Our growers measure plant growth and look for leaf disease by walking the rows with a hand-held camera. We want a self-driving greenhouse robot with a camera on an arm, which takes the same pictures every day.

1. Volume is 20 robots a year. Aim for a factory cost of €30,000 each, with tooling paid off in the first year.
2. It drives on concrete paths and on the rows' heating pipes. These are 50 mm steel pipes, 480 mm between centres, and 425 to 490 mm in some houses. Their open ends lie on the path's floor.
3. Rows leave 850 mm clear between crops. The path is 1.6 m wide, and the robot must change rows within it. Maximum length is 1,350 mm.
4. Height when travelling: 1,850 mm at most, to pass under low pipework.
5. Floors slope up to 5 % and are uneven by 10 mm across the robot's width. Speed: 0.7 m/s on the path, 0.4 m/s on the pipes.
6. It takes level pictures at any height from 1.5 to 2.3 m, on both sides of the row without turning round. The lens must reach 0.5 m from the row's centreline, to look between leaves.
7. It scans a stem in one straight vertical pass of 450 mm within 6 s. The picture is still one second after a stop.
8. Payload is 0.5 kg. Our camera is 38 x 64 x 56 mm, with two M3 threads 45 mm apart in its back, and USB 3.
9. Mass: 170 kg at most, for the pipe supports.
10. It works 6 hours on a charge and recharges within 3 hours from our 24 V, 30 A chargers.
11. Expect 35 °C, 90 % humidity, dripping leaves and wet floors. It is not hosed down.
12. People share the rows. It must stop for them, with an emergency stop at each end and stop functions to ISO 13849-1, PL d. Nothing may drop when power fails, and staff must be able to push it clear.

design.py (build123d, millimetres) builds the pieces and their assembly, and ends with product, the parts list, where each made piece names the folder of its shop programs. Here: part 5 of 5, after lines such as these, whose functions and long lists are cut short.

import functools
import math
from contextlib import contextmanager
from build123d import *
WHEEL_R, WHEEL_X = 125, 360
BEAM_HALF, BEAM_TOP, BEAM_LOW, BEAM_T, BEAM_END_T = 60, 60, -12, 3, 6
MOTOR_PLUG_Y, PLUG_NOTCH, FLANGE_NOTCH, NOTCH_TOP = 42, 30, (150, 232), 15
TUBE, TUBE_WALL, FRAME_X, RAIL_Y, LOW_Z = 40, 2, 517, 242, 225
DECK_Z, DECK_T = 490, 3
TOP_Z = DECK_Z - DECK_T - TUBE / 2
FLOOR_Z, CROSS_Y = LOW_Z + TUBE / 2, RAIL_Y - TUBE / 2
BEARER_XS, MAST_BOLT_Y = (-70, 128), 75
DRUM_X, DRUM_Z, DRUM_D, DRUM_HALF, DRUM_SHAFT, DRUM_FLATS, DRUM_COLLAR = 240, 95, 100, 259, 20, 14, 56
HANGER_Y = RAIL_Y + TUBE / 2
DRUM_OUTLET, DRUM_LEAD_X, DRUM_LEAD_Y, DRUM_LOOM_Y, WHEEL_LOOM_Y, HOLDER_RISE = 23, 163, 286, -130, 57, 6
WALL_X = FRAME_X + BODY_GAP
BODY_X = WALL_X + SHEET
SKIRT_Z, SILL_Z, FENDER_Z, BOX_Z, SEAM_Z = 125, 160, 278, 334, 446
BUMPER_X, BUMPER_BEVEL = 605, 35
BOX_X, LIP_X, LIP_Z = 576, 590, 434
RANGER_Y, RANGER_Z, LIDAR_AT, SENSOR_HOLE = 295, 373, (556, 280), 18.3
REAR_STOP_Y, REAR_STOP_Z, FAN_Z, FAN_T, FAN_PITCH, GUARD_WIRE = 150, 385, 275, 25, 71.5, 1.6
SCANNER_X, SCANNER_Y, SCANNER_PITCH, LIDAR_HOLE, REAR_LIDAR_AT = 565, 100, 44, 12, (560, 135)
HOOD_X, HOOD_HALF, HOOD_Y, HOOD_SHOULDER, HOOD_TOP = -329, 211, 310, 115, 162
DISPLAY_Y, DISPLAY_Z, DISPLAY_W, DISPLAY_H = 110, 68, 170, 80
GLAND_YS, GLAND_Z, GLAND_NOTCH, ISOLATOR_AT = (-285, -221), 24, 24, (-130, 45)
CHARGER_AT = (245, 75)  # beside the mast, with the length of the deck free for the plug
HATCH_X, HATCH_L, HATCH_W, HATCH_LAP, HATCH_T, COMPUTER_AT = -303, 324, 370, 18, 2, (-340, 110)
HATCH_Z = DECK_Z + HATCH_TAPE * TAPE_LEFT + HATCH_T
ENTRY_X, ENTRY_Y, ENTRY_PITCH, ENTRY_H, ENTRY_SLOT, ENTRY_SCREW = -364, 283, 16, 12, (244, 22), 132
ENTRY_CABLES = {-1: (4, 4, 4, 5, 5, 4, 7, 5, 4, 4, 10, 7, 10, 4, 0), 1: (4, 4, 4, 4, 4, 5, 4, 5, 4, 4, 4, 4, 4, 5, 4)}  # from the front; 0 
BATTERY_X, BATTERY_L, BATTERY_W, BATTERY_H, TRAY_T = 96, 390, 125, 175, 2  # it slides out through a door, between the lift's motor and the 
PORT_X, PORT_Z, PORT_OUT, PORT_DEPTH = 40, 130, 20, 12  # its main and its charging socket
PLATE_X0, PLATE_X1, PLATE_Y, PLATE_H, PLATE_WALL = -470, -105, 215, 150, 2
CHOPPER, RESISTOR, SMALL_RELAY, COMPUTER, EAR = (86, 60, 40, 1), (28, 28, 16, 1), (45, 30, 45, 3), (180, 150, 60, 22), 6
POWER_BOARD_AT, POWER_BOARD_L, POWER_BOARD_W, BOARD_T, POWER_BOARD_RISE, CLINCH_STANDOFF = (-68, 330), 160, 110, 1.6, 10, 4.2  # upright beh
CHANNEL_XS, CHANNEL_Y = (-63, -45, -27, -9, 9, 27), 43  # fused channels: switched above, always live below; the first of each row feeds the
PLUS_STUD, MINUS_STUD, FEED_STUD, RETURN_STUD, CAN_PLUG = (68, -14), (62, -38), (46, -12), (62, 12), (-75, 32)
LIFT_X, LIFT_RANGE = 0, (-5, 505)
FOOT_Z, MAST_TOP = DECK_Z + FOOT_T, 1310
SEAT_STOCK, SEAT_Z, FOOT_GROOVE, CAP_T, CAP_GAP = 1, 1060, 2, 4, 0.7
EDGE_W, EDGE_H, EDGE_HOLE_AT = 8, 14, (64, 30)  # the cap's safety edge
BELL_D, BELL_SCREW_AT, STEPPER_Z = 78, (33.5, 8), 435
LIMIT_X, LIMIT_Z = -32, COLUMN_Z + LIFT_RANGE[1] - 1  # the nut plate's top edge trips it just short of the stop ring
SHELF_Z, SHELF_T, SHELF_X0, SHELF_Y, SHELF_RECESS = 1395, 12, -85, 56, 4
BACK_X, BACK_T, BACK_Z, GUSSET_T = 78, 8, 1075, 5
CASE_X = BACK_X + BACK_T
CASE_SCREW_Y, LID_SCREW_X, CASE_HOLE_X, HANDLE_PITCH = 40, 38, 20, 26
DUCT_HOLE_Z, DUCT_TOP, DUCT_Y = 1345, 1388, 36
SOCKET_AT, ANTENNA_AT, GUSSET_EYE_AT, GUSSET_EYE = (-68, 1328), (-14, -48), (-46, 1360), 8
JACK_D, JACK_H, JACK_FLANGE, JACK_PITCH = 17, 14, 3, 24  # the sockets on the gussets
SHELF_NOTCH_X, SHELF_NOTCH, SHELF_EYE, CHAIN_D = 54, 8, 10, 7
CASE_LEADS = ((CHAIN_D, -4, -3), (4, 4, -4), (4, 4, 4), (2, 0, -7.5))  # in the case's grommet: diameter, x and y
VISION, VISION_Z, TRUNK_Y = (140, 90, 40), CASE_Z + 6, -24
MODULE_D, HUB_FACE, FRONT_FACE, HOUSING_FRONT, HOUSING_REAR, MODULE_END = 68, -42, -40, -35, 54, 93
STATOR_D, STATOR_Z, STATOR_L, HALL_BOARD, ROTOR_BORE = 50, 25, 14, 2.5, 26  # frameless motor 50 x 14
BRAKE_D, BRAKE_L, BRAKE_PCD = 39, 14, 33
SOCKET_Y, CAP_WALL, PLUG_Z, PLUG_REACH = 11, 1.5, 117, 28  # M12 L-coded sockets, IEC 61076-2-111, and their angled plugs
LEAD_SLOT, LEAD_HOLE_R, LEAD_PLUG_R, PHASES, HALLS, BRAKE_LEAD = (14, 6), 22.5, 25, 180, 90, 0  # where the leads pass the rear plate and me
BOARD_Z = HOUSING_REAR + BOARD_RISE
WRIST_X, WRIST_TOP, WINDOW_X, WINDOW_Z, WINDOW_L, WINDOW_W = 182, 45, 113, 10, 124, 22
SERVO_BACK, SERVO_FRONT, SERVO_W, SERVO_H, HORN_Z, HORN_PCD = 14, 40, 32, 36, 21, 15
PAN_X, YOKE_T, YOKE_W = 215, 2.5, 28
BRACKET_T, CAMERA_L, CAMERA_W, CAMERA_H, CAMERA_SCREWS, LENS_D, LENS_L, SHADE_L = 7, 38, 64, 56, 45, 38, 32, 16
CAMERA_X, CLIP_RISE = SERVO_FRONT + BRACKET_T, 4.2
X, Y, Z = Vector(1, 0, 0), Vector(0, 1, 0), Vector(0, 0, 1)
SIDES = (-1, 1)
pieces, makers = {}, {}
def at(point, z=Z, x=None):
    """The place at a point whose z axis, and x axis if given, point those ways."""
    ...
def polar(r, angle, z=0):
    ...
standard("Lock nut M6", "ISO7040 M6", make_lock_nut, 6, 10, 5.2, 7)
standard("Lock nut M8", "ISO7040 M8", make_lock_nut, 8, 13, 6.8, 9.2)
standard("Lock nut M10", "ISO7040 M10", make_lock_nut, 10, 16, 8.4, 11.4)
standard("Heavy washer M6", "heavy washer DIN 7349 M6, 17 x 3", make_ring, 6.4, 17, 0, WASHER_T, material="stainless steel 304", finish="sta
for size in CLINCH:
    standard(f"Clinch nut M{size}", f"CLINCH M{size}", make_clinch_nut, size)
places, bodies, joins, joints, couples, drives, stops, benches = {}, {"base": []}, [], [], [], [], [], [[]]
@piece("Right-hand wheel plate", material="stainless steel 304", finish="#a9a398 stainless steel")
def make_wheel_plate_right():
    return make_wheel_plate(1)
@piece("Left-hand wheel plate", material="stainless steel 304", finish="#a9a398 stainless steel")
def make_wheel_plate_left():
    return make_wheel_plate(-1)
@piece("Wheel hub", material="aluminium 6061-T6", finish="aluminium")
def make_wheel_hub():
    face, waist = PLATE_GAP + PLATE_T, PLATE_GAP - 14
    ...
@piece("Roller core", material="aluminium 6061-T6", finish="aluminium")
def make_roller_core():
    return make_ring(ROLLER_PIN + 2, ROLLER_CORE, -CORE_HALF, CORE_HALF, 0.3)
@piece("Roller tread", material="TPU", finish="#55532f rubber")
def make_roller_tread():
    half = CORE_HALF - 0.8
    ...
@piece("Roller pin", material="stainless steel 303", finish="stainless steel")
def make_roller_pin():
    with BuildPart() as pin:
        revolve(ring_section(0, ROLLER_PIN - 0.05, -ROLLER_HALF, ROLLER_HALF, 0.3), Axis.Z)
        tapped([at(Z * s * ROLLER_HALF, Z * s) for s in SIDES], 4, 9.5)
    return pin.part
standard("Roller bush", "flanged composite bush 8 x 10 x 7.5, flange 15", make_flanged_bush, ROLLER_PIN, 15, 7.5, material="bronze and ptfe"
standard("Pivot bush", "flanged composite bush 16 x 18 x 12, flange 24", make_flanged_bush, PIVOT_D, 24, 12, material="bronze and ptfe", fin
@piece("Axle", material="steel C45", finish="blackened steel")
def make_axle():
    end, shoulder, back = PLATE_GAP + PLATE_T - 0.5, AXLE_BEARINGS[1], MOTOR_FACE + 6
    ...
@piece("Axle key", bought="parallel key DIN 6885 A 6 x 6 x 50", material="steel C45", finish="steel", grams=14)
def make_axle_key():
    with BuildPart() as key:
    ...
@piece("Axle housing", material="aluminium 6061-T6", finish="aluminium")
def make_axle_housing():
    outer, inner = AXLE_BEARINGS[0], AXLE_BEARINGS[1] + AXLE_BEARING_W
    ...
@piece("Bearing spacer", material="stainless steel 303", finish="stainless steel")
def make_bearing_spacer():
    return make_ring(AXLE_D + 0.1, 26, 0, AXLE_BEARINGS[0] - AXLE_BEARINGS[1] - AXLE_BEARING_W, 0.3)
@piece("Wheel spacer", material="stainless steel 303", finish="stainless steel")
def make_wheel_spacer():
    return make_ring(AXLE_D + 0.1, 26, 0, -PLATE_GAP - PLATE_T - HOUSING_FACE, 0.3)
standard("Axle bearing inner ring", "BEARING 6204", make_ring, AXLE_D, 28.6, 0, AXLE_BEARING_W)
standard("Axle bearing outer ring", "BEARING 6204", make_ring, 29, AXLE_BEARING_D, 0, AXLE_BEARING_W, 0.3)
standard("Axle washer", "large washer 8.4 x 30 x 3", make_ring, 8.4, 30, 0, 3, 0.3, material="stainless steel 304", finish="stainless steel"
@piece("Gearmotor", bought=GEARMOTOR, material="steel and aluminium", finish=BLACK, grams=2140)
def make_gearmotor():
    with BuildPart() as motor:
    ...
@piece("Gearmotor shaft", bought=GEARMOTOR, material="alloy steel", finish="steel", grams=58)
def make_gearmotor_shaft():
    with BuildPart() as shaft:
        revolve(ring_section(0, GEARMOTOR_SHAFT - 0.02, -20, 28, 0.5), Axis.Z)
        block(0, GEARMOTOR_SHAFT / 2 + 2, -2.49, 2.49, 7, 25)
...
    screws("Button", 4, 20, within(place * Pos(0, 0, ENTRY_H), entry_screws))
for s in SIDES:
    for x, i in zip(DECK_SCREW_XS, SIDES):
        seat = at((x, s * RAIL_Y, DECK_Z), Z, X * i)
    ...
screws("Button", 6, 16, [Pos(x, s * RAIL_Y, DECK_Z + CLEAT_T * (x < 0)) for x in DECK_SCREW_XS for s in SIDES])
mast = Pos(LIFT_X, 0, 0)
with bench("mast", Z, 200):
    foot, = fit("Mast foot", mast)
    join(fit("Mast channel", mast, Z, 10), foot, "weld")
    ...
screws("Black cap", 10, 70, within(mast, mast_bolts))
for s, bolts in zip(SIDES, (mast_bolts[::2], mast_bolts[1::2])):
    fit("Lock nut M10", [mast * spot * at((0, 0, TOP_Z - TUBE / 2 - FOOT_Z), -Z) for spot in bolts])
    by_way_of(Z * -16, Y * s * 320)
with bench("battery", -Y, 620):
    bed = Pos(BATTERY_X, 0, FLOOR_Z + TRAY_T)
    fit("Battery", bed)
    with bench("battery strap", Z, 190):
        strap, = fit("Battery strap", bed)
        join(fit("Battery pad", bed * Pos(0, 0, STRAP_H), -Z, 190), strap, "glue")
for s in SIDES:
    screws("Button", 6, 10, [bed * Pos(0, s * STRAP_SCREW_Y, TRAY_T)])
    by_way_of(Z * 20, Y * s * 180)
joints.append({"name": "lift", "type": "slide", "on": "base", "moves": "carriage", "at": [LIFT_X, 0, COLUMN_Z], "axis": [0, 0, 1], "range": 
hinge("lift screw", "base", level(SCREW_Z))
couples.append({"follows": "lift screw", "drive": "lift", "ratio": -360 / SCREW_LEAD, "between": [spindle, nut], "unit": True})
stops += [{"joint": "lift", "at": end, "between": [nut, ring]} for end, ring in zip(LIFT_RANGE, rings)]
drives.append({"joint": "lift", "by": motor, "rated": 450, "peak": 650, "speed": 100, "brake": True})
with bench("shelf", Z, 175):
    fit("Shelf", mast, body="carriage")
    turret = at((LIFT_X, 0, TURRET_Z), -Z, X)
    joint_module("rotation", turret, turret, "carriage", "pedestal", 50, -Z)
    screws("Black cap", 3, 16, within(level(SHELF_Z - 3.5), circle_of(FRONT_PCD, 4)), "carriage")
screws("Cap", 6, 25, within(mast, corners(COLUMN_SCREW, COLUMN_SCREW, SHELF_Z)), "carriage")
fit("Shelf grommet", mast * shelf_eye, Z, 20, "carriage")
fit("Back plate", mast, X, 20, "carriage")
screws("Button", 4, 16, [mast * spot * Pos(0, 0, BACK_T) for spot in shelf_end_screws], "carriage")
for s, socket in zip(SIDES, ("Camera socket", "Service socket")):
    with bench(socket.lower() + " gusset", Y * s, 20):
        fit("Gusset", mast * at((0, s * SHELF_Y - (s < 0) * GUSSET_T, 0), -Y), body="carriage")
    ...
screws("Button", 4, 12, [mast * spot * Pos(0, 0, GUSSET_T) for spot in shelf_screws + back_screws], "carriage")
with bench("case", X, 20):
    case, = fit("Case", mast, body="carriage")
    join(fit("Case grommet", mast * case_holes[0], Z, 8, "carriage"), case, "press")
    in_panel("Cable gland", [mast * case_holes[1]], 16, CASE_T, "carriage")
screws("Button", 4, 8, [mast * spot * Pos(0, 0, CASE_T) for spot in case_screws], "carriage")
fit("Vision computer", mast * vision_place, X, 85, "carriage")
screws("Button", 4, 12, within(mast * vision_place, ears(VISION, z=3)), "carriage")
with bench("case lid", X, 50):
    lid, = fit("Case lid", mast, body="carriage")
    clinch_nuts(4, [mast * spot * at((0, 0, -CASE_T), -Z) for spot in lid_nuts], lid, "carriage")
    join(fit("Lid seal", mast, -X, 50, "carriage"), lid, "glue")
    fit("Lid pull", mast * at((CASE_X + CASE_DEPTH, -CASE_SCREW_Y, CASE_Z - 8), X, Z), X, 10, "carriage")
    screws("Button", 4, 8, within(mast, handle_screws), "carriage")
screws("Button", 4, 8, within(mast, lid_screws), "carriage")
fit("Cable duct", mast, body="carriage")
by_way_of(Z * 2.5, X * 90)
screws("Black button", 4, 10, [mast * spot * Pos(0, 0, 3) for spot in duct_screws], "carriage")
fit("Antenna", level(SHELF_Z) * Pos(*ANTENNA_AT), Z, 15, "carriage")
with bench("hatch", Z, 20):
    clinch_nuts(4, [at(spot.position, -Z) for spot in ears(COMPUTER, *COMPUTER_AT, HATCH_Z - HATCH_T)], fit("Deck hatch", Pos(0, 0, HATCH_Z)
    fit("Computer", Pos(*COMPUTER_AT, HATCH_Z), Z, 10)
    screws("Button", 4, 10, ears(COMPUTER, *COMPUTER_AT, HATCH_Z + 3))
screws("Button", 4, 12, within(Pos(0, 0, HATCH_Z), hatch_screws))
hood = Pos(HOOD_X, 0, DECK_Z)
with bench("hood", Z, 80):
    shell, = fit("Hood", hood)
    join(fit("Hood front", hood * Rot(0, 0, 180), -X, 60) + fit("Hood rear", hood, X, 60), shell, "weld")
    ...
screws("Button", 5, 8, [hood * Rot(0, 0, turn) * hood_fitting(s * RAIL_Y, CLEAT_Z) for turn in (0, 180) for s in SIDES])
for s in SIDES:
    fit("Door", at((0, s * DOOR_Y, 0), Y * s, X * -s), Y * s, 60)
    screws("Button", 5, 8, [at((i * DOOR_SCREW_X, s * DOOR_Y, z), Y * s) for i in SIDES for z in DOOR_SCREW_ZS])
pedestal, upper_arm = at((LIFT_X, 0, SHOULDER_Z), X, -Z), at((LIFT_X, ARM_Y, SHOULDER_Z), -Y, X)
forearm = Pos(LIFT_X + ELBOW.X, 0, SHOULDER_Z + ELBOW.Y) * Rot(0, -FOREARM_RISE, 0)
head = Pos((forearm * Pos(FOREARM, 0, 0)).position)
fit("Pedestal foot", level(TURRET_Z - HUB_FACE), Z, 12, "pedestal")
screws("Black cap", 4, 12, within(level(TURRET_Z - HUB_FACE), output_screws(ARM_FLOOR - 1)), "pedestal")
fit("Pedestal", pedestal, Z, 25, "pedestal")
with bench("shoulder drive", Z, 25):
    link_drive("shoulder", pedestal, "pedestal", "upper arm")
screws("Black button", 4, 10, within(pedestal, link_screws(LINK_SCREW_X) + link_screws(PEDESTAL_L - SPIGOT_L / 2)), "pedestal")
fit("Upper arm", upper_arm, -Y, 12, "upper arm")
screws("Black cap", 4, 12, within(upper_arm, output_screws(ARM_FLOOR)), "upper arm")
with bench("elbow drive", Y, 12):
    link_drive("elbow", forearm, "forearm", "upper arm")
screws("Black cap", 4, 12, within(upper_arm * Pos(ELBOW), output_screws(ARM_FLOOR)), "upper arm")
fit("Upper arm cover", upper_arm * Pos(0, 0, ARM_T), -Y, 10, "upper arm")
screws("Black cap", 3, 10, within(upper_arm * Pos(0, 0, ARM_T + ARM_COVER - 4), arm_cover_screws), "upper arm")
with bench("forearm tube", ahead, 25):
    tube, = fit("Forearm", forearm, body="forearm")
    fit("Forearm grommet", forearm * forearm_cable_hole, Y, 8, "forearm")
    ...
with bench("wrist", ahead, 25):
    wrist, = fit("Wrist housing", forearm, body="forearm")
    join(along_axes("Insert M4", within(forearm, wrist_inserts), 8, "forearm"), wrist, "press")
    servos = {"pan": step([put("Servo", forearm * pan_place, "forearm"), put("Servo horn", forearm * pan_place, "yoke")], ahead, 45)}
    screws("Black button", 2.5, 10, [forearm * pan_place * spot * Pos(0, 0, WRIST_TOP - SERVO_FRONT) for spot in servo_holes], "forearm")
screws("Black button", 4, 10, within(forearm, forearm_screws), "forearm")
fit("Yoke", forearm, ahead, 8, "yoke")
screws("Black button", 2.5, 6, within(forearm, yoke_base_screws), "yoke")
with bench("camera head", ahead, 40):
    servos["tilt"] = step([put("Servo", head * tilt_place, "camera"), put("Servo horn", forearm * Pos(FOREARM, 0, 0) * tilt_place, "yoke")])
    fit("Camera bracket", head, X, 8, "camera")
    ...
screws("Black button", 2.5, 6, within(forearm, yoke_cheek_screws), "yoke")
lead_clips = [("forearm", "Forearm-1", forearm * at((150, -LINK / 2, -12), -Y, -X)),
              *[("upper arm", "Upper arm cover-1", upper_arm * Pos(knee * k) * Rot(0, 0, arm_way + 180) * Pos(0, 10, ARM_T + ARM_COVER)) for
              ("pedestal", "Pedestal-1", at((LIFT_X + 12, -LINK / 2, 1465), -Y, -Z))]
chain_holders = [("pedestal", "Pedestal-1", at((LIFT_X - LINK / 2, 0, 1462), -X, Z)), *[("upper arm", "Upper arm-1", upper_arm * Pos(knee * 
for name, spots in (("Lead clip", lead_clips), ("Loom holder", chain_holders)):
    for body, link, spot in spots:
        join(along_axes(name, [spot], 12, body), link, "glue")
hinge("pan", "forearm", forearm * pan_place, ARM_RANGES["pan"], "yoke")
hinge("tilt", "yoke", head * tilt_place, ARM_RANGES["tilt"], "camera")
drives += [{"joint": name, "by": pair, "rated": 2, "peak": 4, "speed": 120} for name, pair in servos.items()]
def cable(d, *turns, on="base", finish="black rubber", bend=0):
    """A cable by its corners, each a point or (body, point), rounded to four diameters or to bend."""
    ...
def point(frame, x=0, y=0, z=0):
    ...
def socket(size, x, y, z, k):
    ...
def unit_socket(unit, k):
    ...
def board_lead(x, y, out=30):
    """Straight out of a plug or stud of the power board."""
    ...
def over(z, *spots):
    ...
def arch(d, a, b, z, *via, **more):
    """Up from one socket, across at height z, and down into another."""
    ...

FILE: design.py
def through_deck(side, k, above, below, **more):
    """From the hood down through the cable's own grommet in the left or the right entry."""
    spot = point(entry_places[side] * entry_hole(k))
    cable(ENTRY_CABLES[side][k], *above, *over(Vector(above[-1]).Z, spot), spot + Z * ENTRY_H, spot, *over(Vector(below[0]).Z, spot), *below, **more)


def entry_x(k):
    return ENTRY_X + entry_hole(k).position.X


def from_computer(k, z=582):
    start = socket(COMPUTER, *COMPUTER_AT, HATCH_Z, k)
    return [start, *over(z, start)]


def down_to(end, z):
    return [*over(z, end), end]


def into_tray(side, k, end, z=428):
    """Under the top rail and over the tray's rim."""
    return [(entry_x(k), side * (PLATE_Y - 15), z), *down_to(end, z)]


def from_board(lead, lane, end, z):
    """Up in front of the power board, in under the top rail, and forward over the tray's rim."""
    return [*lead, *over(z, lead[-1], (lead[-1].X, lane), (PLATE_X1 - 70, lane)), *down_to(end, z)]


def round_panel(k):
    """From a live channel, forward under the fuses and round the panel's flange to the tray's rim."""
    lead, x = board_lead(CHANNEL_XS[k], -CHANNEL_Y, 15 + 6 * k), PLATE_X1 - 60 - 10 * k
    return [*lead, (x, lead[-1].Y, lead[-1].Z), *over(421, (x, lead[-1].Y), (x, 30 - PLATE_Y))]


def on_ledge(side, k, y):
    """Rearward along the deck's return flange."""
    return [(entry_x(k) + 24, side * y, LEDGE_Z + 10), (entry_x(k) + 70, side * y, LEDGE_Z), (430, side * y, LEDGE_Z)]


def under_bearers(y):
    """Forward through the clips over the battery."""
    return over(CLIPPED_Z, (BEARER_XS[1] + 60, y), (BEARER_XS[0] - 50, y))


cables, RED, YELLOW, GREY = [], "#a3231a rubber", "#d9b316 rubber", "grey rubber"
FRONT_DRIVER, REAR_DRIVER, DRUM_DRIVER, LIFT_DRIVER, SUPPLY, STOP_RELAY, FIRST_CONTACTOR, SECOND_CONTACTOR, CLAMP, PRECHARGE, PRECHARGE_RELAY = range(11)
UNDER_FRAME, CLIPPED_Z, LEDGE_Z = LOW_Z - TUBE / 2 - HOLDER_RISE, TOP_Z - TUBE / 2 - CLIP_RISE, SEAM_Z + DECK_T + 2.6
FRONT_RISE_X, REAR_RISE_X = PLATE_X0 - 12, PLATE_X1 + 21  # where cables climb outside the tray
LOOP_X = HOOD_X - HOOD_HALF + 40  # where the hood's service loops turn back

# Rails
#   24 V live, 60 A fuse in the battery, 10 mm2 leads on booted studs: battery, isolator, power board.
#     Fused there: converter 10 A, vision computer 3 A, safety relay 5 A, fan 2 A.
#   24 V switched, 42 A running: power board, two contactors in series, power board.
#     The resistor and its own relay, in series across the second contactor, precharge the drivers for 1 s after a reset; then that relay opens.
#     Fused there: three motor drivers 20 A each (XT60), stepper driver 7.5 A, brake chopper 15 A (XT30), arm 15 A (8 A at rated torque and speed, 14.5 A at peak).
#     The chopper holds this rail under 30.5 V when the motors feed back.
#   Charging, 30 A behind a 40 A fuse, on 6 mm2 thin-wall leads: from the socket to the battery's own fused port, so that the open isolator leaves the robot dead while it charges.
#   12 V 10 A: converter to computer, which feeds display, joystick, lidars, scanner, rangers and row sensors through their signal cables.
# Motors, each with its encoder and brake in one hybrid cable
#   Front wheels: motor driver 1. Rear wheels: motor driver 2. Drums: motor driver 3. Lift: stepper driver, which also reads the home and limit switches.
#   Rotation, shoulder, elbow: the driver board in each module, with leads to the stator, the Hall board and the brake; the output encoder is on the board.
#     On each board a 0.5 A fuse guards the brake's lead.
#   The arm's chain of 24 V switched and CAN runs from the trunk through the vision computer and from module to module, on 1.5 mm2 and 16 A plugs.
#   Pan and tilt: servos at the chain's end (0.8 A running, 1.7 A at peak), behind the elbow board's slow 2 A fuse, on 0.5 and 0.25 mm2.
# Stops, in yellow cable; the safety relay has three circuits, and tells the computer their state
#   Latched: both emergency stops and the charging socket's pilot take the enable from all four drivers, which cuts their bridges and brake coils,
#     and drop both contactors and the precharge relay, which sets the arm's brakes. It closes again only if all three have reported open and the reset button is pressed.
#   Travel: the protective fields of the two corner lidars (all round, 318 high) and of the two on the bumpers (ahead and astern, 185 high) take the enable
#     from wheels and drums alone, and the computer halts lift and arm. It closes again by itself 2 s after the fields are clear. The lidar on the deck only maps.
#     Sideways travel is held to 0.3 m/s. With the key at manual, the fields are muted while the reset button is held, and the joystick drives at 0.3 m/s.
#   Lift: the mast's safety edge takes the stepper driver's enable until the lift stands, and then gives it back with the downward direction barred.
#     The driver at once runs the carriage 50 mm up; this needs no reset, and upward travel stays free while the edge is pressed.
#   With the drives off, the release switch has the relay feed the wheels' and drums' brakes alone, so that the base can be pushed.

# The trunk's contacts are pushed into their housings after it is drawn through the two glands
glands = [spot.position for spot in gland_seats]
trunk_plug = board_lead(CHANNEL_XS[0], CHANNEL_Y, ENTRY_Y + power_board.position.Y - BOARD_T)
clips = [point(mast * spot, 13, 0, 8) for spot in clip_places]
trunk_end = Vector(LIFT_X + CASE_X + CASE_HOLE_X, TRUNK_Y, VISION_Z - VISION[0] / 2 - 2)
hanging_loop = [(158, -75, 945), (262, -85, 868), (228, -90, 715), (85, -90, 632), (-52, -90, 715)], [(-20, -85, 825), (72, -76, 885), (trunk_end.X, -50, 960)]
up_the_mast = [(clips[0].X, -150, glands[0].Z), clips[0] - Z * 54, clips[0] - Z * 11, clips[1] + Z * 130, clips[2] - Z * 85, clips[2] - Z * 11, clips[2] + Z * 11, clips[2] + Z * 50, clips[2] + Vector(80, -14, 44)]
through_deck(-1, 10, [*[("carriage", p) for p in [*hanging_loop[1], trunk_end - Z * 115, trunk_end][::-1]], *hanging_loop[0][::-1], *up_the_mast[::-1],
                      *[glands[0] + X * x for x in (70, 27, -10, -50)], glands[0] + Vector(-120, 0, 80)], trunk_plug[::-1], bend=130)

# Supply. Each lead to the hood lies in a service loop, so that the hood lifts 300 mm and can be stood on edge with all of them plugged in
main_port, charge_port = (Vector(BATTERY_X + s * PORT_X, -(BATTERY_L + PORT_OUT) / 2, FLOOR_Z + TRAY_T + PORT_Z - PORT_DEPTH) for s in SIDES)
isolator, charger = point(hood * hood_fitting(*ISOLATOR_AT), z=-45), point(hood * hood_fitting(*CHARGER_AT), z=-28)
plus_lead, minus_lead = (board_lead(*stud, ENTRY_Y + power_board.position.Y - BOARD_T) for stud in (PLUS_STUD, MINUS_STUD))
through_deck(-1, 11, [isolator - Y * 5, (LOOP_X + 20, isolator.Y - 5, isolator.Z), *over(545, (LOOP_X + 20, -235), (entry_x(11), -235))], [(-20, -ENTRY_Y, 415), *down_to(main_port + X * 6, 415)], finish=RED)
through_deck(-1, 6, [isolator + Y * 5, (LOOP_X, isolator.Y + 5, isolator.Z), *over(558, (LOOP_X, -225), (entry_x(6), -225))], [*over(402, plus_lead[1]), *plus_lead[::-1]], finish=RED)
cable(7, main_port - X * 6, *over(426, main_port - X * 6, (24, -ENTRY_Y)), (24, -ENTRY_Y, 345), *minus_lead[::-1])
through_deck(-1, 12, [charger - Y * 3, charger + Vector(-60, -3, 0), *over(552, (-210, -60), (LOOP_X + 40, -60), (LOOP_X + 40, -190), (entry_x(12), -190))], [(30, -ENTRY_Y, 432), *down_to(charge_port, 432)])
for stud, lane, end in ((FEED_STUD, -150, unit_socket(FIRST_CONTACTOR, 1)), (RETURN_STUD, -142, unit_socket(SECOND_CONTACTOR, 1))):
    cable(7, *from_board(board_lead(*stud), lane, end, 420), finish=RED)
arch(7, unit_socket(FIRST_CONTACTOR, 3), unit_socket(SECOND_CONTACTOR, 0), 342, finish=RED)
arch(4, unit_socket(SECOND_CONTACTOR, 2), unit_socket(PRECHARGE_RELAY, 1), 336, finish=RED)
arch(4, unit_socket(PRECHARGE_RELAY, 0), unit_socket(PRECHARGE, 0), 324, finish=RED)
for channel, (d, unit, k) in enumerate(((6, LIFT_DRIVER, 6), (6, CLAMP, 0), (8, FRONT_DRIVER, 6), (8, REAR_DRIVER, 6), (8, DRUM_DRIVER, 6)), 1):
    cable(d, *from_board(board_lead(CHANNEL_XS[channel], CHANNEL_Y), 9 * channel - PLATE_Y, unit_socket(unit, k), 432), finish=RED)
cable(5, *round_panel(1), *down_to(unit_socket(SUPPLY, 1), 421), finish=RED)
cable(4, *round_panel(2), *down_to(unit_socket(STOP_RELAY, 2), 421), finish=RED)
fan_lead = Vector(FAN_T - WALL_X, -28, FAN_Z + 36)
cable(3, *round_panel(3), *over(421, (FRONT_RISE_X, fan_lead.Y)), (FRONT_RISE_X, fan_lead.Y, fan_lead.Z), fan_lead)
through_deck(1, 5, from_computer(11), into_tray(1, 5, unit_socket(SUPPLY, 0)), finish=RED)

# Stop circuit
stop_lead, key_lead, stick_lead, reset_lead = (point(spot, z=-behind) for spot, behind in zip(controls, (STOP_BEHIND, 40, 35, 40)))
through_deck(1, 6, from_computer(12), into_tray(1, 6, unit_socket(STOP_RELAY, 3)), finish=YELLOW)
through_deck(1, 10, [stop_lead, *over(612, stop_lead, (LOOP_X, -150), (LOOP_X, 240), (entry_x(10), 240))], into_tray(1, 10, unit_socket(STOP_RELAY, 4)), finish=YELLOW)
through_deck(1, 11, [reset_lead, *over(604, reset_lead, (-150, -150), (-150, 240), (entry_x(11), 240))], into_tray(1, 11, unit_socket(STOP_RELAY, 5)), finish=YELLOW)
through_deck(1, 12, [charger + Y * 6, (LOOP_X, charger.Y + 6, charger.Z), *over(545, (LOOP_X, 215), (entry_x(12), 215))], into_tray(1, 12, unit_socket(STOP_RELAY, 6)), finish=YELLOW)
through_deck(-1, 13, [key_lead, *over(596, key_lead, (LOOP_X + 30, -120)), (LOOP_X + 30, -255, 570), (entry_x(13), -255, 530)], into_tray(-1, 13, unit_socket(STOP_RELAY, 7)), finish=YELLOW)
for k, (unit, coil) in enumerate(((FIRST_CONTACTOR, 0), (SECOND_CONTACTOR, 3), (PRECHARGE_RELAY, 2)), 10):
    arch(4, unit_socket(STOP_RELAY, k), unit_socket(unit, coil), 384, finish=YELLOW)
arch(4, unit_socket(STOP_RELAY, 0), unit_socket(LIFT_DRIVER, 4), 362, finish=YELLOW)  # the lift's enable and its downward bar
arch(4, unit_socket(STOP_RELAY, 1), unit_socket(DRUM_DRIVER, 4), 368, finish=YELLOW)  # the travel enable, passed on from driver to driver
for a, b in ((LIFT_DRIVER, DRUM_DRIVER), (DRUM_DRIVER, REAR_DRIVER), (REAR_DRIVER, FRONT_DRIVER)):
    arch(4, unit_socket(a, 3), unit_socket(b, 2), 315, finish=GREY)  # RS-485
    if a != LIFT_DRIVER:
        arch(4, unit_socket(a, 5), unit_socket(b, 4), 315, finish=YELLOW)
front_lidar, rear_lidar, deck_lidar = (place.position for place in lidars)
front_corner, rear_corner = ([point(corner_lidars[end] * lidar_foot_lead, x) for x in (-2.5, 2.5)] for end in SIDES)
UNDER_BUMPER = SILL_Z - 23
cable(4, front_lidar + Y * 3, *over(UNDER_BUMPER, front_lidar + Y * 3, (FRONT_RISE_X, 70)), (FRONT_RISE_X, 70, 419), (-250, 140, 408), *down_to(unit_socket(STOP_RELAY, 8), 408), finish=YELLOW)
cable(4, front_corner[0], *over(352, front_corner[0], (-450, 272)), (-450, 250, 421), *down_to(unit_socket(STOP_RELAY, 9), 421), finish=YELLOW)
from_rear = {15: (135, [point(rear_stop, z=-STOP_BEHIND - x) for x in (0, 60)]), 14: (120, [point(release_switch, z=-40 - x) for x in (0, 60)]),
             16: (150, [rear_lidar - Y * 3, *over(UNDER_BUMPER, rear_lidar - Y * 3, (-FRONT_RISE_X, 115)), (-FRONT_RISE_X, 115, 350)]),
             17: (165, [rear_corner[0], *over(415, rear_corner[0], (BODY_X + 8, -215))])}
for k, (y, start) in from_rear.items():
    cable(4, *start, (300, y, CLIPPED_Z), *under_bearers(y), (unit_socket(STOP_RELAY, k).X + 16, y, CLIPPED_Z), *down_to(unit_socket(STOP_RELAY, k), CLIPPED_Z), finish=YELLOW)
edge_lead, edge_hole = Vector(LIFT_X + EDGE_LEAD_X, EDGE_HOLE_AT[1], MAST_TOP + CAP_T), point(mast * foot_holes[1])
cable(3, edge_lead, *over(570, edge_lead), *over(530, edge_hole), *over(460, edge_hole), (10, 105, CLIPPED_Z), (-170, 105, CLIPPED_Z), *down_to(unit_socket(STOP_RELAY, 13), CLIPPED_Z), finish=YELLOW)

# Wheels, drums and lift. Each gearmotor's plug has 55 mm straight in front of its socket
for k, s in enumerate(SIDES):
    y, rise = s * MOTOR_PLUG_Y, (REAR_RISE_X, s * WHEEL_LOOM_Y)
    cable(7, *[("front axle", (x, y, WHEEL_R)) for x in (-WHEEL_X - 38, FRONT_RISE_X)], (FRONT_RISE_X, y, 428), *down_to(unit_socket(FRONT_DRIVER, k), 428))
    on_beam, on_tray = WHEEL_R + BEAM_TOP + HOLDER_RISE, FLOOR_Z - HOLDER_RISE
    cable(7, (WHEEL_X + 38, y, WHEEL_R), (-FRONT_RISE_X, y, WHEEL_R), *over(on_beam, (-FRONT_RISE_X, y), (WHEEL_X - 70, y)), *over(on_tray, (BATTERY_X + 100, rise[1]), rise), *over(428, rise), *down_to(unit_socket(REAR_DRIVER, k), 428))
    plug, rise = Vector(s * (DRUM_X - DRUM_OUTLET), -HANGER_Y, DRUM_Z), (REAR_RISE_X, DRUM_LOOM_Y - 30 * k)
    bow = Vector(s * DRUM_LEAD_X, -DRUM_LEAD_Y, plug.Z)
    cable(6, plug, (plug.X, bow.Y, plug.Z), bow, *over(UNDER_FRAME, bow, (bow.X, rise[1]), rise), *over(436, rise), *down_to(unit_socket(DRUM_DRIVER, k), 452 - 16 * k))
lift_plug = Vector(LIFT_X - 36, 0, STEPPER_Z - 95)
cable(7, lift_plug, *over(lift_plug.Z, (REAR_RISE_X, 0)), (REAR_RISE_X, 0, 428), (-270, 100, 395), *down_to(unit_socket(LIFT_DRIVER, 7), 380))
limit, foot_hole = point(mast * limit_switch, z=22), point(mast * foot_holes[0])
down_mast = point(mast * limit_clips[0], z=CLIP_RISE)
cable(3, limit, limit + Y * 11, limit + Vector(0, 11, -30), *over(LIMIT_Z - 70, down_mast), *over(570, down_mast), *over(530, foot_hole), *over(419, foot_hole), *down_to(unit_socket(LIFT_DRIVER, 1), 419))
home = point(mast * home_switch, z=12)
through_deck(-1, 4, [home, home - Y * 25, (-10, -190, 503), glands[1] + X * 50, glands[1] - X * 220, (entry_x(4), -230, 530)], [(entry_x(4), -200, 428), *over(400, (-455, -150), (-455, 130)), *down_to(unit_socket(LIFT_DRIVER, 0), 400)], bend=25)

# Signals
through_deck(1, 4, from_computer(9), into_tray(1, 4, unit_socket(LIFT_DRIVER, 2)), finish=GREY)
through_deck(-1, 5, from_computer(10), board_lead(*CAN_PLUG, ENTRY_Y + power_board.position.Y - BOARD_T)[::-1], finish=GREY)
cable(4, *from_computer(20, 596), *over(596, (-170, -180), (stick_lead.X, -180)), *down_to(stick_lead, 596))
screen = point(hood * hood_fitting(DISPLAY_Y, DISPLAY_Z + 22), z=-28)
cable(5, *from_computer(21, screen.Z), *over(screen.Z, (screen.X - 86, -20), (screen.X - 44, -20)), screen - X * 44, screen)
through_deck(1, 7, from_computer(8, 590), [*on_ledge(1, 7, 316), (530, 316, LEDGE_Z), *down_to(deck_lidar, LEDGE_Z + 12)])
through_deck(-1, 7, from_computer(17, 590), [*on_ledge(-1, 7, 316), (530, -316, LEDGE_Z), *down_to(rear_corner[1], LEDGE_Z)])
through_deck(1, 13, from_computer(18, 590), [*over(360, (FRONT_RISE_X, ENTRY_Y)), *down_to(front_corner[1], 352)])
through_deck(1, 14, from_computer(19, 590), [(entry_x(14), 200, 428), (-170, BEARER_CLIP_YS[-1], CLIPPED_Z), *under_bearers(BEARER_CLIP_YS[-1])[::-1], (300, BEARER_CLIP_YS[-1], CLIPPED_Z),
                                             (-FRONT_RISE_X, 170, 350), (-FRONT_RISE_X, 170, UNDER_BUMPER), *down_to(rear_lidar + Y * 3, UNDER_BUMPER)])
scanner_lead = Vector(22 - SCANNER_X, SCANNER_Y, UNDER_BUMPER + 5)
through_deck(1, 3, from_computer(7), [*over(436, (entry_x(3), 180), (FRONT_RISE_X, SCANNER_Y)), (FRONT_RISE_X, SCANNER_Y, scanner_lead.Z), scanner_lead])
through_deck(-1, 3, from_computer(6), [*over(436, (entry_x(3), -180), (FRONT_RISE_X, -70)), (FRONT_RISE_X, -70, UNDER_BUMPER), *down_to(front_lidar - Y * 2.5, UNDER_BUMPER)])
for k, s in enumerate(SIDES):
    ahead, front_drop, rear_drop = Vector(35 - BOX_X, s * RANGER_Y, RANGER_Z), *(point(floor_rangers[end][k], z=-35) for end in SIDES)
    through_deck(s, 0, from_computer(k), [(front_drop.X, s * ENTRY_Y, 465), *down_to(front_drop, 465)])
    through_deck(s, 2, from_computer(4 + k), [ahead + X * 60, ahead])
    through_deck(s, 8, from_computer(13 + k), [*on_ledge(s, 8, 311), (rear_drop.X - 14, s * 311, LEDGE_Z), *down_to(rear_drop, LEDGE_Z)])
    for end, place, input_, start in ((-1, 1, 2 + k, []), (1, 9, 15 + k, [*on_ledge(s, 9, 306), (470, s * 285, LEDGE_Z)])):
        sensor, clip = at((0, 0, SILL_Z), Z, X * end) * bumper_sensors()[s * end > 0], point(wall_clips[end, s][0], z=CLIP_RISE)
        tail = point(sensor, z=-26)
        through_deck(s, place, from_computer(input_), [*start, *over(430, clip), *over(tail.Z, clip), point(sensor, z=-26 - math.sqrt(2) * (abs(tail.Y) - abs(clip.Y))), tail])

# Carriage: out of the case, through the duct and the back plate
def from_case(k):
    d, dx, y = CASE_LEADS[k]
    x = LIFT_X + CASE_X + CASE_HOLE_X + dx
    return [(x, y, VISION_Z + VISION[0] / 2 + 2), (x, y, DUCT_HOLE_Z + dx)]


def from_module(name, k, out):
    """Straight out of the module's first or second plug."""
    frame, body, plugs = modules[name]
    return [(body, point(plugs[k], PLUG_REACH + x, 0, PLUG_Z)) for x in (0, out)]


gap = LIFT_X + SHELF_NOTCH_X
cable(CHAIN_D, *from_case(0), (gap, -SOCKET_Y, DUCT_HOLE_Z - 4), *from_module("rotation", 0, SHELF_NOTCH_X - PLUG_REACH)[::-1], on="carriage")
for k, s in enumerate(SIDES, 1):
    inside, outside = (Vector(LIFT_X + GUSSET_EYE_AT[0], s * y, GUSSET_EYE_AT[1]) for y in (SHELF_Y - 12, SHELF_Y + GUSSET_T + 12))
    port = Vector(LIFT_X + SOCKET_AT[0], outside.Y, SOCKET_AT[1])
    cable(4, *from_case(k), (gap + 12, 4 * s, DUCT_HOLE_Z + 4), (gap + 6, s * 30, inside.Z), (gap - 8, inside.Y, inside.Z), inside, outside,
          port + (outside - port).normalized() * JACK_D / 2, on="carriage", bend=12)
aerial = Vector(LIFT_X + ANTENNA_AT[0], ANTENNA_AT[1], SHELF_Z - 11)
cable(2, *from_case(3), (gap + 16, -9, DUCT_HOLE_Z), (gap + 14, -40, 1372), (gap - 8, -52, 1376), aerial - Z * 8, aerial, on="carriage")

# Arm: supply and CAN from module to module, held along each link, with a loop at each joint for its whole range
held = [[(body, point(spot, x, 0, HOLDER_RISE)) for x in (-16, -4, 4, 16)] for body, link, spot in chain_holders]
on_arm = lambda *spots: [("upper arm", point(upper_arm, *p)) for p in spots]
in_forearm = lambda *spots: [("forearm", point(forearm, *p)) for p in spots]
notch, riser = Vector(gap, SOCKET_Y, SHELF_Z), held[0][1][1]
cable(CHAIN_D, *from_module("rotation", 1, SHELF_NOTCH_X - PLUG_REACH), notch + Z * 2, notch + Z * 26, (LIFT_X + 30, 62, 1418), (LIFT_X - 50, 62, 1418),
      *[("pedestal", p) for p in [(LIFT_X - 92, 0, 1425), (LIFT_X - 62, -30, 1432), riser - Z * 30]], *held[0][1:3], ("pedestal", riser + Z * 32), *from_module("shoulder", 0, 32)[::-1], on="carriage", bend=30)
cable(CHAIN_D, *from_module("shoulder", 1, 30), *on_arm((*tuple(polar(95, 112))[:2], -95), (*tuple(knee * 0.27)[:2], -HOLDER_RISE - 2)), *held[1][1:3], *held[2][1:3],
      *on_arm((*tuple(knee * 0.9)[:2], -HOLDER_RISE - 2), (*tuple(ELBOW + polar(62, -65))[:2], -60), (*tuple(ELBOW + polar(85, -115))[:2], -125)), *from_module("elbow", 0, 30)[::-1], bend=30)
cable(5, *from_module("elbow", 1, 45), *in_forearm((WINDOW_X, 65, 0), (WINDOW_X, -4, 0), (WINDOW_X + 27, -4, 4), (WRIST_X - 12, 12, 8), (PAN_X - SERVO_H / 2, 12, 8)))
cable(3, *in_forearm((PAN_X - 8, SERVO_W / 2, 0), (PAN_X - 8, 62, 0), (PAN_X + 25, 72, 30)), *[("camera", point(head, *p)) for p in [(5, 45, 42), (24, 8, 42), (24, 8, SERVO_W / 2)]], bend=20)
lens_x = CAMERA_X + CAMERA_L + SHADE_L + 8  # the lens's focus lead loops over the camera's roof
cable(3, *[point(head, *p) for p in [(CAMERA_X + 8, CAMERA_W / 2, 10), (CAMERA_X + 8, 48, 10), (CAMERA_X + 8, 36, 44), (CAMERA_X + 40, 0, 54), (lens_x, 0, 42), (lens_x, 0, LENS_D / 2)]], on="camera")
for frame, body, plugs in modules.values():
    for d, angle, z in ((3, PHASES, STATOR_Z + STATOR_L + 4), (2, HALLS, STATOR_Z + STATOR_L + 4 + HALL_BOARD)):
        cable(d, *[point(frame, *polar(r, angle, h)) for r, h in ((LEAD_HOLE_R, z), (LEAD_HOLE_R, HOUSING_REAR + 3), (LEAD_PLUG_R, BOARD_Z - 8), (LEAD_PLUG_R, BOARD_Z))], on=body, finish=RED if d > 2 else "grey rubber")
    cable(1.5, *[point(frame, *polar(r, BRAKE_LEAD, h)) for r, h in ((BRAKE_D / 2, HOUSING_REAR + 7), (LEAD_PLUG_R, HOUSING_REAR + 7), (LEAD_PLUG_R, BOARD_Z))], on=body)

# The camera's white cable, clipped along the outside of the arm, with a bow at each joint for its whole range
past = [[(body, point(spot, x, 0, CLIP_RISE)) for x in (-22, -4, 4, 22)] for body, link, spot in lead_clips]
plug = point(mast, SOCKET_AT[0], -SHELF_Y - GUSSET_T - 24, SOCKET_AT[1])
cable(4, *[("camera", point(head, *p)) for p in [(CAMERA_X + 10, -CAMERA_W / 2, -4), (CAMERA_X + 10, -75, -4), (28, -122, -48)]], *in_forearm((PAN_X + 12, -104, -50), (PAN_X - 18, -32, -14)), *past[0],
      *in_forearm((80, -50, -18), (30, -128, -34)), *on_arm((ELBOW.X - 6, ELBOW.Y - 48, 90), (knee.X + 4, knee.Y + 18, 38)), *past[1], *past[2], *on_arm((0, 5, 62)), ("pedestal", (LIFT_X + 32, -125, 1496)), *past[3],
      *[("carriage", p) for p in [(LIFT_X + 10, -100, 1412), plug + Vector(38, -115, 16), plug - Y * 55, plug]], finish="#d8d8d0 rubber", bend=30)

def copies_of(name):
    shape = makers[name]()
    return [place * shape for place in places[name]]


if __name__ == "__main__":
    assembly = Compound(children=[
        *copies_of("Lower rail"),  # Lower rail
        *copies_of("Axle bolt sleeve"),  # Axle bolt sleeve
        *copies_of("Hanger bolt sleeve"),  # Hanger bolt sleeve
        *copies_of("Cross tube"),  # Cross tube
        *copies_of("Pivot lug"),  # Pivot lug
        *copies_of("Battery tray"),  # Battery tray
        *copies_of("Fuse panel"),  # Fuse panel
        *copies_of("Post"),  # Post
        *copies_of("Top rail"),  # Top rail
        *copies_of("Mast bearer"),  # Mast bearer
        *copies_of("Mast bolt sleeve"),  # Mast bolt sleeve
        *copies_of("Rivet nut M6"),  # Rivet nut M6
        *copies_of("Clinch nut M6"),  # Clinch nut M6
        *copies_of("Clinch standoff"),  # Clinch standoff
        *copies_of("Loom holder"),  # Loom holder
        *copies_of("Lead clip"),  # Lead clip
        *copies_of("Axle beam"),  # Axle beam
        *copies_of("Beam end plate"),  # Beam end plate
        *copies_of("Pivot sleeve"),  # Pivot sleeve
        *copies_of("Pivot bush"),  # Pivot bush
        *copies_of("Rubber buffer"),  # Rubber buffer
        *copies_of("Lock nut M6"),  # Lock nut M6
        *copies_of("Pivot pin"),  # Pivot pin
        *copies_of("Pivot clip"),  # Pivot clip
        *copies_of("Cap screw M6x75"),  # Cap screw M6x75
        *copies_of("Axle spacer"),  # Axle spacer
        *copies_of("Drum hanger"),  # Drum hanger
        *copies_of("Heavy washer M8"),  # Heavy washer M8
        *copies_of("Cap screw M8x65"),  # Cap screw M8x65
        *copies_of("Lock nut M8"),  # Lock nut M8
        *copies_of("Drum motor shaft"),  # Drum motor shaft
        *copies_of("Drum motor shell"),  # Drum motor shell
        *copies_of("Drum lagging"),  # Drum lagging
        *copies_of("Rail flange"),  # Rail flange
        *copies_of("Set screw M8x12"),  # Set screw M8x12
        *copies_of("Button screw M8x16"),  # Button screw M8x16
        *copies_of("Axle housing"),  # Axle housing
        *copies_of("Axle bearing inner ring"),  # Axle bearing inner ring
        *copies_of("Axle bearing outer ring"),  # Axle bearing outer ring
        *copies_of("Axle"),  # Axle
        *copies_of("Bearing spacer"),  # Bearing spacer
        *copies_of("Wheel spacer"),  # Wheel spacer
        *copies_of("Axle key"),  # Axle key
        *copies_of("Gearmotor"),  # Gearmotor
        *copies_of("Gearmotor shaft"),  # Gearmotor shaft
        *copies_of("Cap screw M5x20"),  # Cap screw M5x20
        *copies_of("Cap screw M6x16"),  # Cap screw M6x16
        *copies_of("Wheel hub"),  # Wheel hub
        *copies_of("Right-hand wheel plate"),  # Right-hand wheel plate
        *copies_of("Button screw M5x12"),  # Button screw M5x12
        *copies_of("Roller core"),  # Roller core
        *copies_of("Roller tread"),  # Roller tread
        *copies_of("Roller bush"),  # Roller bush
        *copies_of("Roller pin"),  # Roller pin
        *copies_of("Button screw M4x10"),  # Button screw M4x10
        *copies_of("Axle washer"),  # Axle washer
        *copies_of("Left-hand wheel plate"),  # Left-hand wheel plate
        *copies_of("Electronics plate"),  # Electronics plate
        *copies_of("Clinch nut M4"),  # Clinch nut M4
        *copies_of("Motor driver"),  # Motor driver
        *copies_of("Stepper driver"),  # Stepper driver
        *copies_of("Converter"),  # Converter
        *copies_of("Safety relay"),  # Safety relay
        *copies_of("Contactor"),  # Contactor
        *copies_of("Brake chopper"),  # Brake chopper
        *copies_of("Precharge resistor"),  # Precharge resistor
        *copies_of("Precharge relay"),  # Precharge relay
        *copies_of("Edge trim"),  # Edge trim
        *copies_of("Heavy washer M6"),  # Heavy washer M6
        *copies_of("Button screw M6x10"),  # Button screw M6x10
        *copies_of("Power board"),  # Power board
        *copies_of("Cap screw M3x8"),  # Cap screw M3x8
        *copies_of("End wall"),  # End wall
        *copies_of("Front bumper"),  # Front bumper
        *copies_of("Bumper"),  # Bumper
        *copies_of("Front box"),  # Front box
        *copies_of("Rear box"),  # Rear box
        *copies_of("Rear box cheek"),  # Rear box cheek
        *copies_of("Corner panel B"),  # Corner panel B
        *copies_of("Fender"),  # Fender
        *copies_of("Corner panel A"),  # Corner panel A
        *copies_of("Sill"),  # Sill
        *copies_of("Clinch nut M5"),  # Clinch nut M5
        *copies_of("Side strip"),  # Side strip
        *copies_of("Strip carrier"),  # Strip carrier
        *copies_of("Button screw M4x8"),  # Button screw M4x8
        *copies_of("Front ranger"),  # Front ranger
        *copies_of("Panel nut M18"),  # Panel nut M18
        *copies_of("Corner lidar"),  # Corner lidar
        *copies_of("Black button screw M4x10"),  # Black button screw M4x10
        *copies_of("Floor ranger"),  # Floor ranger
        *copies_of("Row sensor"),  # Row sensor
        *copies_of("Panel nut M12"),  # Panel nut M12
        *copies_of("Emergency stop"),  # Emergency stop
        *copies_of("Fixing ring"),  # Fixing ring
        *copies_of("Release switch"),  # Release switch
        *copies_of("Panel nut M22"),  # Panel nut M22
        *copies_of("Black cap screw M6x10"),  # Black cap screw M6x10
        *copies_of("Lidar"),  # Lidar
        *copies_of("Cap screw M3x6"),  # Cap screw M3x6
        *copies_of("Code scanner"),  # Code scanner
        *copies_of("Fan"),  # Fan
        *copies_of("Finger guard"),  # Finger guard
        *copies_of("Body shim"),  # Body shim
        *copies_of("Button screw M6x20"),  # Button screw M6x20
        *copies_of("Deck seal"),  # Deck seal
        *copies_of("Deck"),  # Deck
        *copies_of("Button screw M4x6"),  # Button screw M4x6
        *copies_of("Hatch seal"),  # Hatch seal
        *copies_of("Left cable entry"),  # Left cable entry
        *copies_of("Button screw M4x20"),  # Button screw M4x20
        *copies_of("Right cable entry"),  # Right cable entry
        *copies_of("Hood cleat"),  # Hood cleat
        *copies_of("Gland cleat"),  # Gland cleat
        *copies_of("Cable gland"),  # Cable gland
        *copies_of("Panel nut M16"),  # Panel nut M16
        *copies_of("Small cable gland"),  # Small cable gland
        *copies_of("Button screw M6x16"),  # Button screw M6x16
        *copies_of("Mast foot"),  # Mast foot
        *copies_of("Mast channel"),  # Mast channel
        *copies_of("Cable bush"),  # Cable bush
        *copies_of("Screw support"),  # Screw support
        *copies_of("Screw support inner rings"),  # Screw support inner rings
        *copies_of("Cap screw M4x20"),  # Cap screw M4x20
        *copies_of("Ball screw"),  # Ball screw
        *copies_of("Ball nut"),  # Ball nut
        *copies_of("Nut plate"),  # Nut plate
        *copies_of("Stop ring"),  # Stop ring
        *copies_of("Screw guide"),  # Screw guide
        *copies_of("Circlip"),  # Circlip
        *copies_of("Column"),  # Column
        *copies_of("Cap screw M6x25"),  # Cap screw M6x25
        *copies_of("Guide rail"),  # Guide rail
        *copies_of("Cap screw M4x16"),  # Cap screw M4x16
        *copies_of("Rail plug"),  # Rail plug
        *copies_of("Guide block"),  # Guide block
        *copies_of("Bearing lock nut"),  # Bearing lock nut
        *copies_of("Coupling"),  # Coupling
        *copies_of("Black set screw M4x8"),  # Black set screw M4x8
        *copies_of("Motor bell"),  # Motor bell
        *copies_of("Cap screw M5x65"),  # Cap screw M5x65
        *copies_of("Lift motor"),  # Lift motor
        *copies_of("Lift motor shaft"),  # Lift motor shaft
        *copies_of("Cap screw M4x12"),  # Cap screw M4x12
        *copies_of("Limit switch"),  # Limit switch
        *copies_of("Black cap screw M8x10"),  # Black cap screw M8x10
        *copies_of("Mast cover"),  # Mast cover
        *copies_of("Home switch"),  # Home switch
        *copies_of("Mast cap"),  # Mast cap
        *copies_of("Insert M4"),  # Insert M4
        *copies_of("Mast edge"),  # Mast edge
        *copies_of("Anchor bracket"),  # Anchor bracket
        *copies_of("Cable clip"),  # Cable clip
        *copies_of("Black button screw M4x8"),  # Black button screw M4x8
        *copies_of("Black cap screw M10x70"),  # Black cap screw M10x70
        *copies_of("Lock nut M10"),  # Lock nut M10
        *copies_of("Battery"),  # Battery
        *copies_of("Battery strap"),  # Battery strap
        *copies_of("Battery pad"),  # Battery pad
        *copies_of("Shelf"),  # Shelf
        *copies_of("Module housing"),  # Module housing
        *copies_of("Output bearing inner ring"),  # Output bearing inner ring
        *copies_of("Output bearing outer ring"),  # Output bearing outer ring
        *copies_of("Bearing cap"),  # Bearing cap
        *copies_of("Black cap screw M2.5x8"),  # Black cap screw M2.5x8
        *copies_of("Output seal"),  # Output seal
        *copies_of("Output hub"),  # Output hub
        *copies_of("Dowel"),  # Dowel
        *copies_of("Clamp disc"),  # Clamp disc
        *copies_of("Flexspline 50"),  # Flexspline 50
        *copies_of("Cup washer"),  # Cup washer
        *copies_of("Black cap screw M5x16"),  # Black cap screw M5x16
        *copies_of("Circular spline 50"),  # Circular spline 50
        *copies_of("Black cap screw M3x12"),  # Black cap screw M3x12
        *copies_of("Sensor rod"),  # Sensor rod
        *copies_of("Motor cartridge"),  # Motor cartridge
        *copies_of("Input seal"),  # Input seal
        *copies_of("Stator"),  # Stator
        *copies_of("Rotor bearing inner ring"),  # Rotor bearing inner ring
        *copies_of("Rotor bearing outer ring"),  # Rotor bearing outer ring
        *copies_of("Rotor shaft"),  # Rotor shaft
        *copies_of("Rotor"),  # Rotor
        *copies_of("Rod bush"),  # Rod bush
        *copies_of("Rear plate"),  # Rear plate
        *copies_of("Lead bush"),  # Lead bush
        *copies_of("Standoff M3x25"),  # Standoff M3x25
        *copies_of("Wave spacer"),  # Wave spacer
        *copies_of("Wave generator 50"),  # Wave generator 50
        *copies_of("Black set screw M3x5"),  # Black set screw M3x5
        *copies_of("Brake"),  # Brake
        *copies_of("Brake disc"),  # Brake disc
        *copies_of("Black cap screw M2.5x20"),  # Black cap screw M2.5x20
        *copies_of("Black countersunk screw M3x10"),  # Black countersunk screw M3x10
        *copies_of("Magnet holder"),  # Magnet holder
        *copies_of("Encoder magnet"),  # Encoder magnet
        *copies_of("Set screw M3x4"),  # Set screw M3x4
        *copies_of("Driver board"),  # Driver board
        *copies_of("Chain socket"),  # Chain socket
        *copies_of("Cap O-ring"),  # Cap O-ring
        *copies_of("Module cap"),  # Module cap
        *copies_of("Sealing washer M3"),  # Sealing washer M3
        *copies_of("Black cap screw M3x10"),  # Black cap screw M3x10
        *copies_of("Socket ring"),  # Socket ring
        *copies_of("Chain plug"),  # Chain plug
        *copies_of("Black cap screw M3x16"),  # Black cap screw M3x16
        *copies_of("Shelf grommet"),  # Shelf grommet
        *copies_of("Back plate"),  # Back plate
        *copies_of("Button screw M4x16"),  # Button screw M4x16
        *copies_of("Gusset"),  # Gusset
        *copies_of("Camera socket"),  # Camera socket
        *copies_of("Black button screw M3x8"),  # Black button screw M3x8
        *copies_of("Gusset grommet"),  # Gusset grommet
        *copies_of("Service socket"),  # Service socket
        *copies_of("Button screw M4x12"),  # Button screw M4x12
        *copies_of("Case"),  # Case
        *copies_of("Case grommet"),  # Case grommet
        *copies_of("Vision computer"),  # Vision computer
        *copies_of("Case lid"),  # Case lid
        *copies_of("Lid seal"),  # Lid seal
        *copies_of("Lid pull"),  # Lid pull
        *copies_of("Cable duct"),  # Cable duct
        *copies_of("Antenna"),  # Antenna
        *copies_of("Deck hatch"),  # Deck hatch
        *copies_of("Computer"),  # Computer
        *copies_of("Hood"),  # Hood
        *copies_of("Hood front"),  # Hood front
        *copies_of("Hood rear"),  # Hood rear
        *copies_of("Panel seal"),  # Panel seal
        *copies_of("Control panel"),  # Control panel
        *copies_of("Black button screw M4x20"),  # Black button screw M4x20
        *copies_of("Key switch"),  # Key switch
        *copies_of("Joystick"),  # Joystick
        *copies_of("Reset button"),  # Reset button
        *copies_of("Isolator"),  # Isolator
        *copies_of("Charging socket"),  # Charging socket
        *copies_of("Display"),  # Display
        *copies_of("Button screw M5x8"),  # Button screw M5x8
        *copies_of("Door"),  # Door
        *copies_of("Pedestal foot"),  # Pedestal foot
        *copies_of("Black cap screw M4x12"),  # Black cap screw M4x12
        *copies_of("Pedestal"),  # Pedestal
        *copies_of("Shoulder saddle"),  # Shoulder saddle
        *copies_of("Saddle dowel"),  # Saddle dowel
        *copies_of("Flexspline 100"),  # Flexspline 100
        *copies_of("Circular spline 100"),  # Circular spline 100
        *copies_of("Wave generator 100"),  # Wave generator 100
        *copies_of("Black cap screw M4x14"),  # Black cap screw M4x14
        *copies_of("Black cap screw M4x20"),  # Black cap screw M4x20
        *copies_of("Upper arm"),  # Upper arm
        *copies_of("Elbow saddle"),  # Elbow saddle
        *copies_of("Elbow board"),  # Elbow board
        *copies_of("Upper arm cover"),  # Upper arm cover
        *copies_of("Forearm"),  # Forearm
        *copies_of("Forearm grommet"),  # Forearm grommet
        *copies_of("Rivet nut M3"),  # Rivet nut M3
        *copies_of("Forearm cover"),  # Forearm cover
        *copies_of("Button screw M3x10"),  # Button screw M3x10
        *copies_of("Wrist housing"),  # Wrist housing
        *copies_of("Servo"),  # Servo
        *copies_of("Servo horn"),  # Servo horn
        *copies_of("Black button screw M2.5x10"),  # Black button screw M2.5x10
        *copies_of("Yoke"),  # Yoke
        *copies_of("Black button screw M2.5x6"),  # Black button screw M2.5x6
        *copies_of("Camera bracket"),  # Camera bracket
        *copies_of("Camera"),  # Camera
        *copies_of("Lens guard"),  # Lens guard
    ])

    product = {
        "name": "Greenhouse crop-imaging mobile manipulator",
        "yearly": 20,
        "pieces": {name: pieces[name] for name in places},
        "bodies": bodies,
        "joins": joins,
        "joints": joints,
        "stops": stops,
        "couples": couples,
        "drives": drives,
        "tools": [{"on": camera, "at": list(head.position + X * (CAMERA_X + CAMERA_L / 2)), "payload_kg": 0.5}],
        "rolls": {"along": [1, 0, 0], "wheels": tyres},
        "cables": cables,
        "order": benches[0],
        "show": [{"move": {"roll": -400, "front drum": -460, "rear drum": -460}, "seconds": 1.2},
                 {"move": {"rotation": -90, "shoulder": 40, "elbow": -20, "tilt": -20}, "seconds": 1.2},
                 {"move": {"lift": 500}, "seconds": 1.5},
                 {"move": {"shoulder": 75, "elbow": -70, "pan": 60, "tilt": 25}, "seconds": 1.2},
                 {"move": {"rotation": 90, "pan": -60}, "seconds": 1.5},
                 {"move": {"lift": 0, "rotation": 0, "shoulder": 0, "elbow": 0, "pan": 0, "tilt": 0}, "seconds": 1.5}],
        "spec": {"grams": 130000, "size": [2 * BUMPER_X, None, None], "volts": 24,
                 "mates": [["Motor bell-1", "NEMA 23"]]},
    }
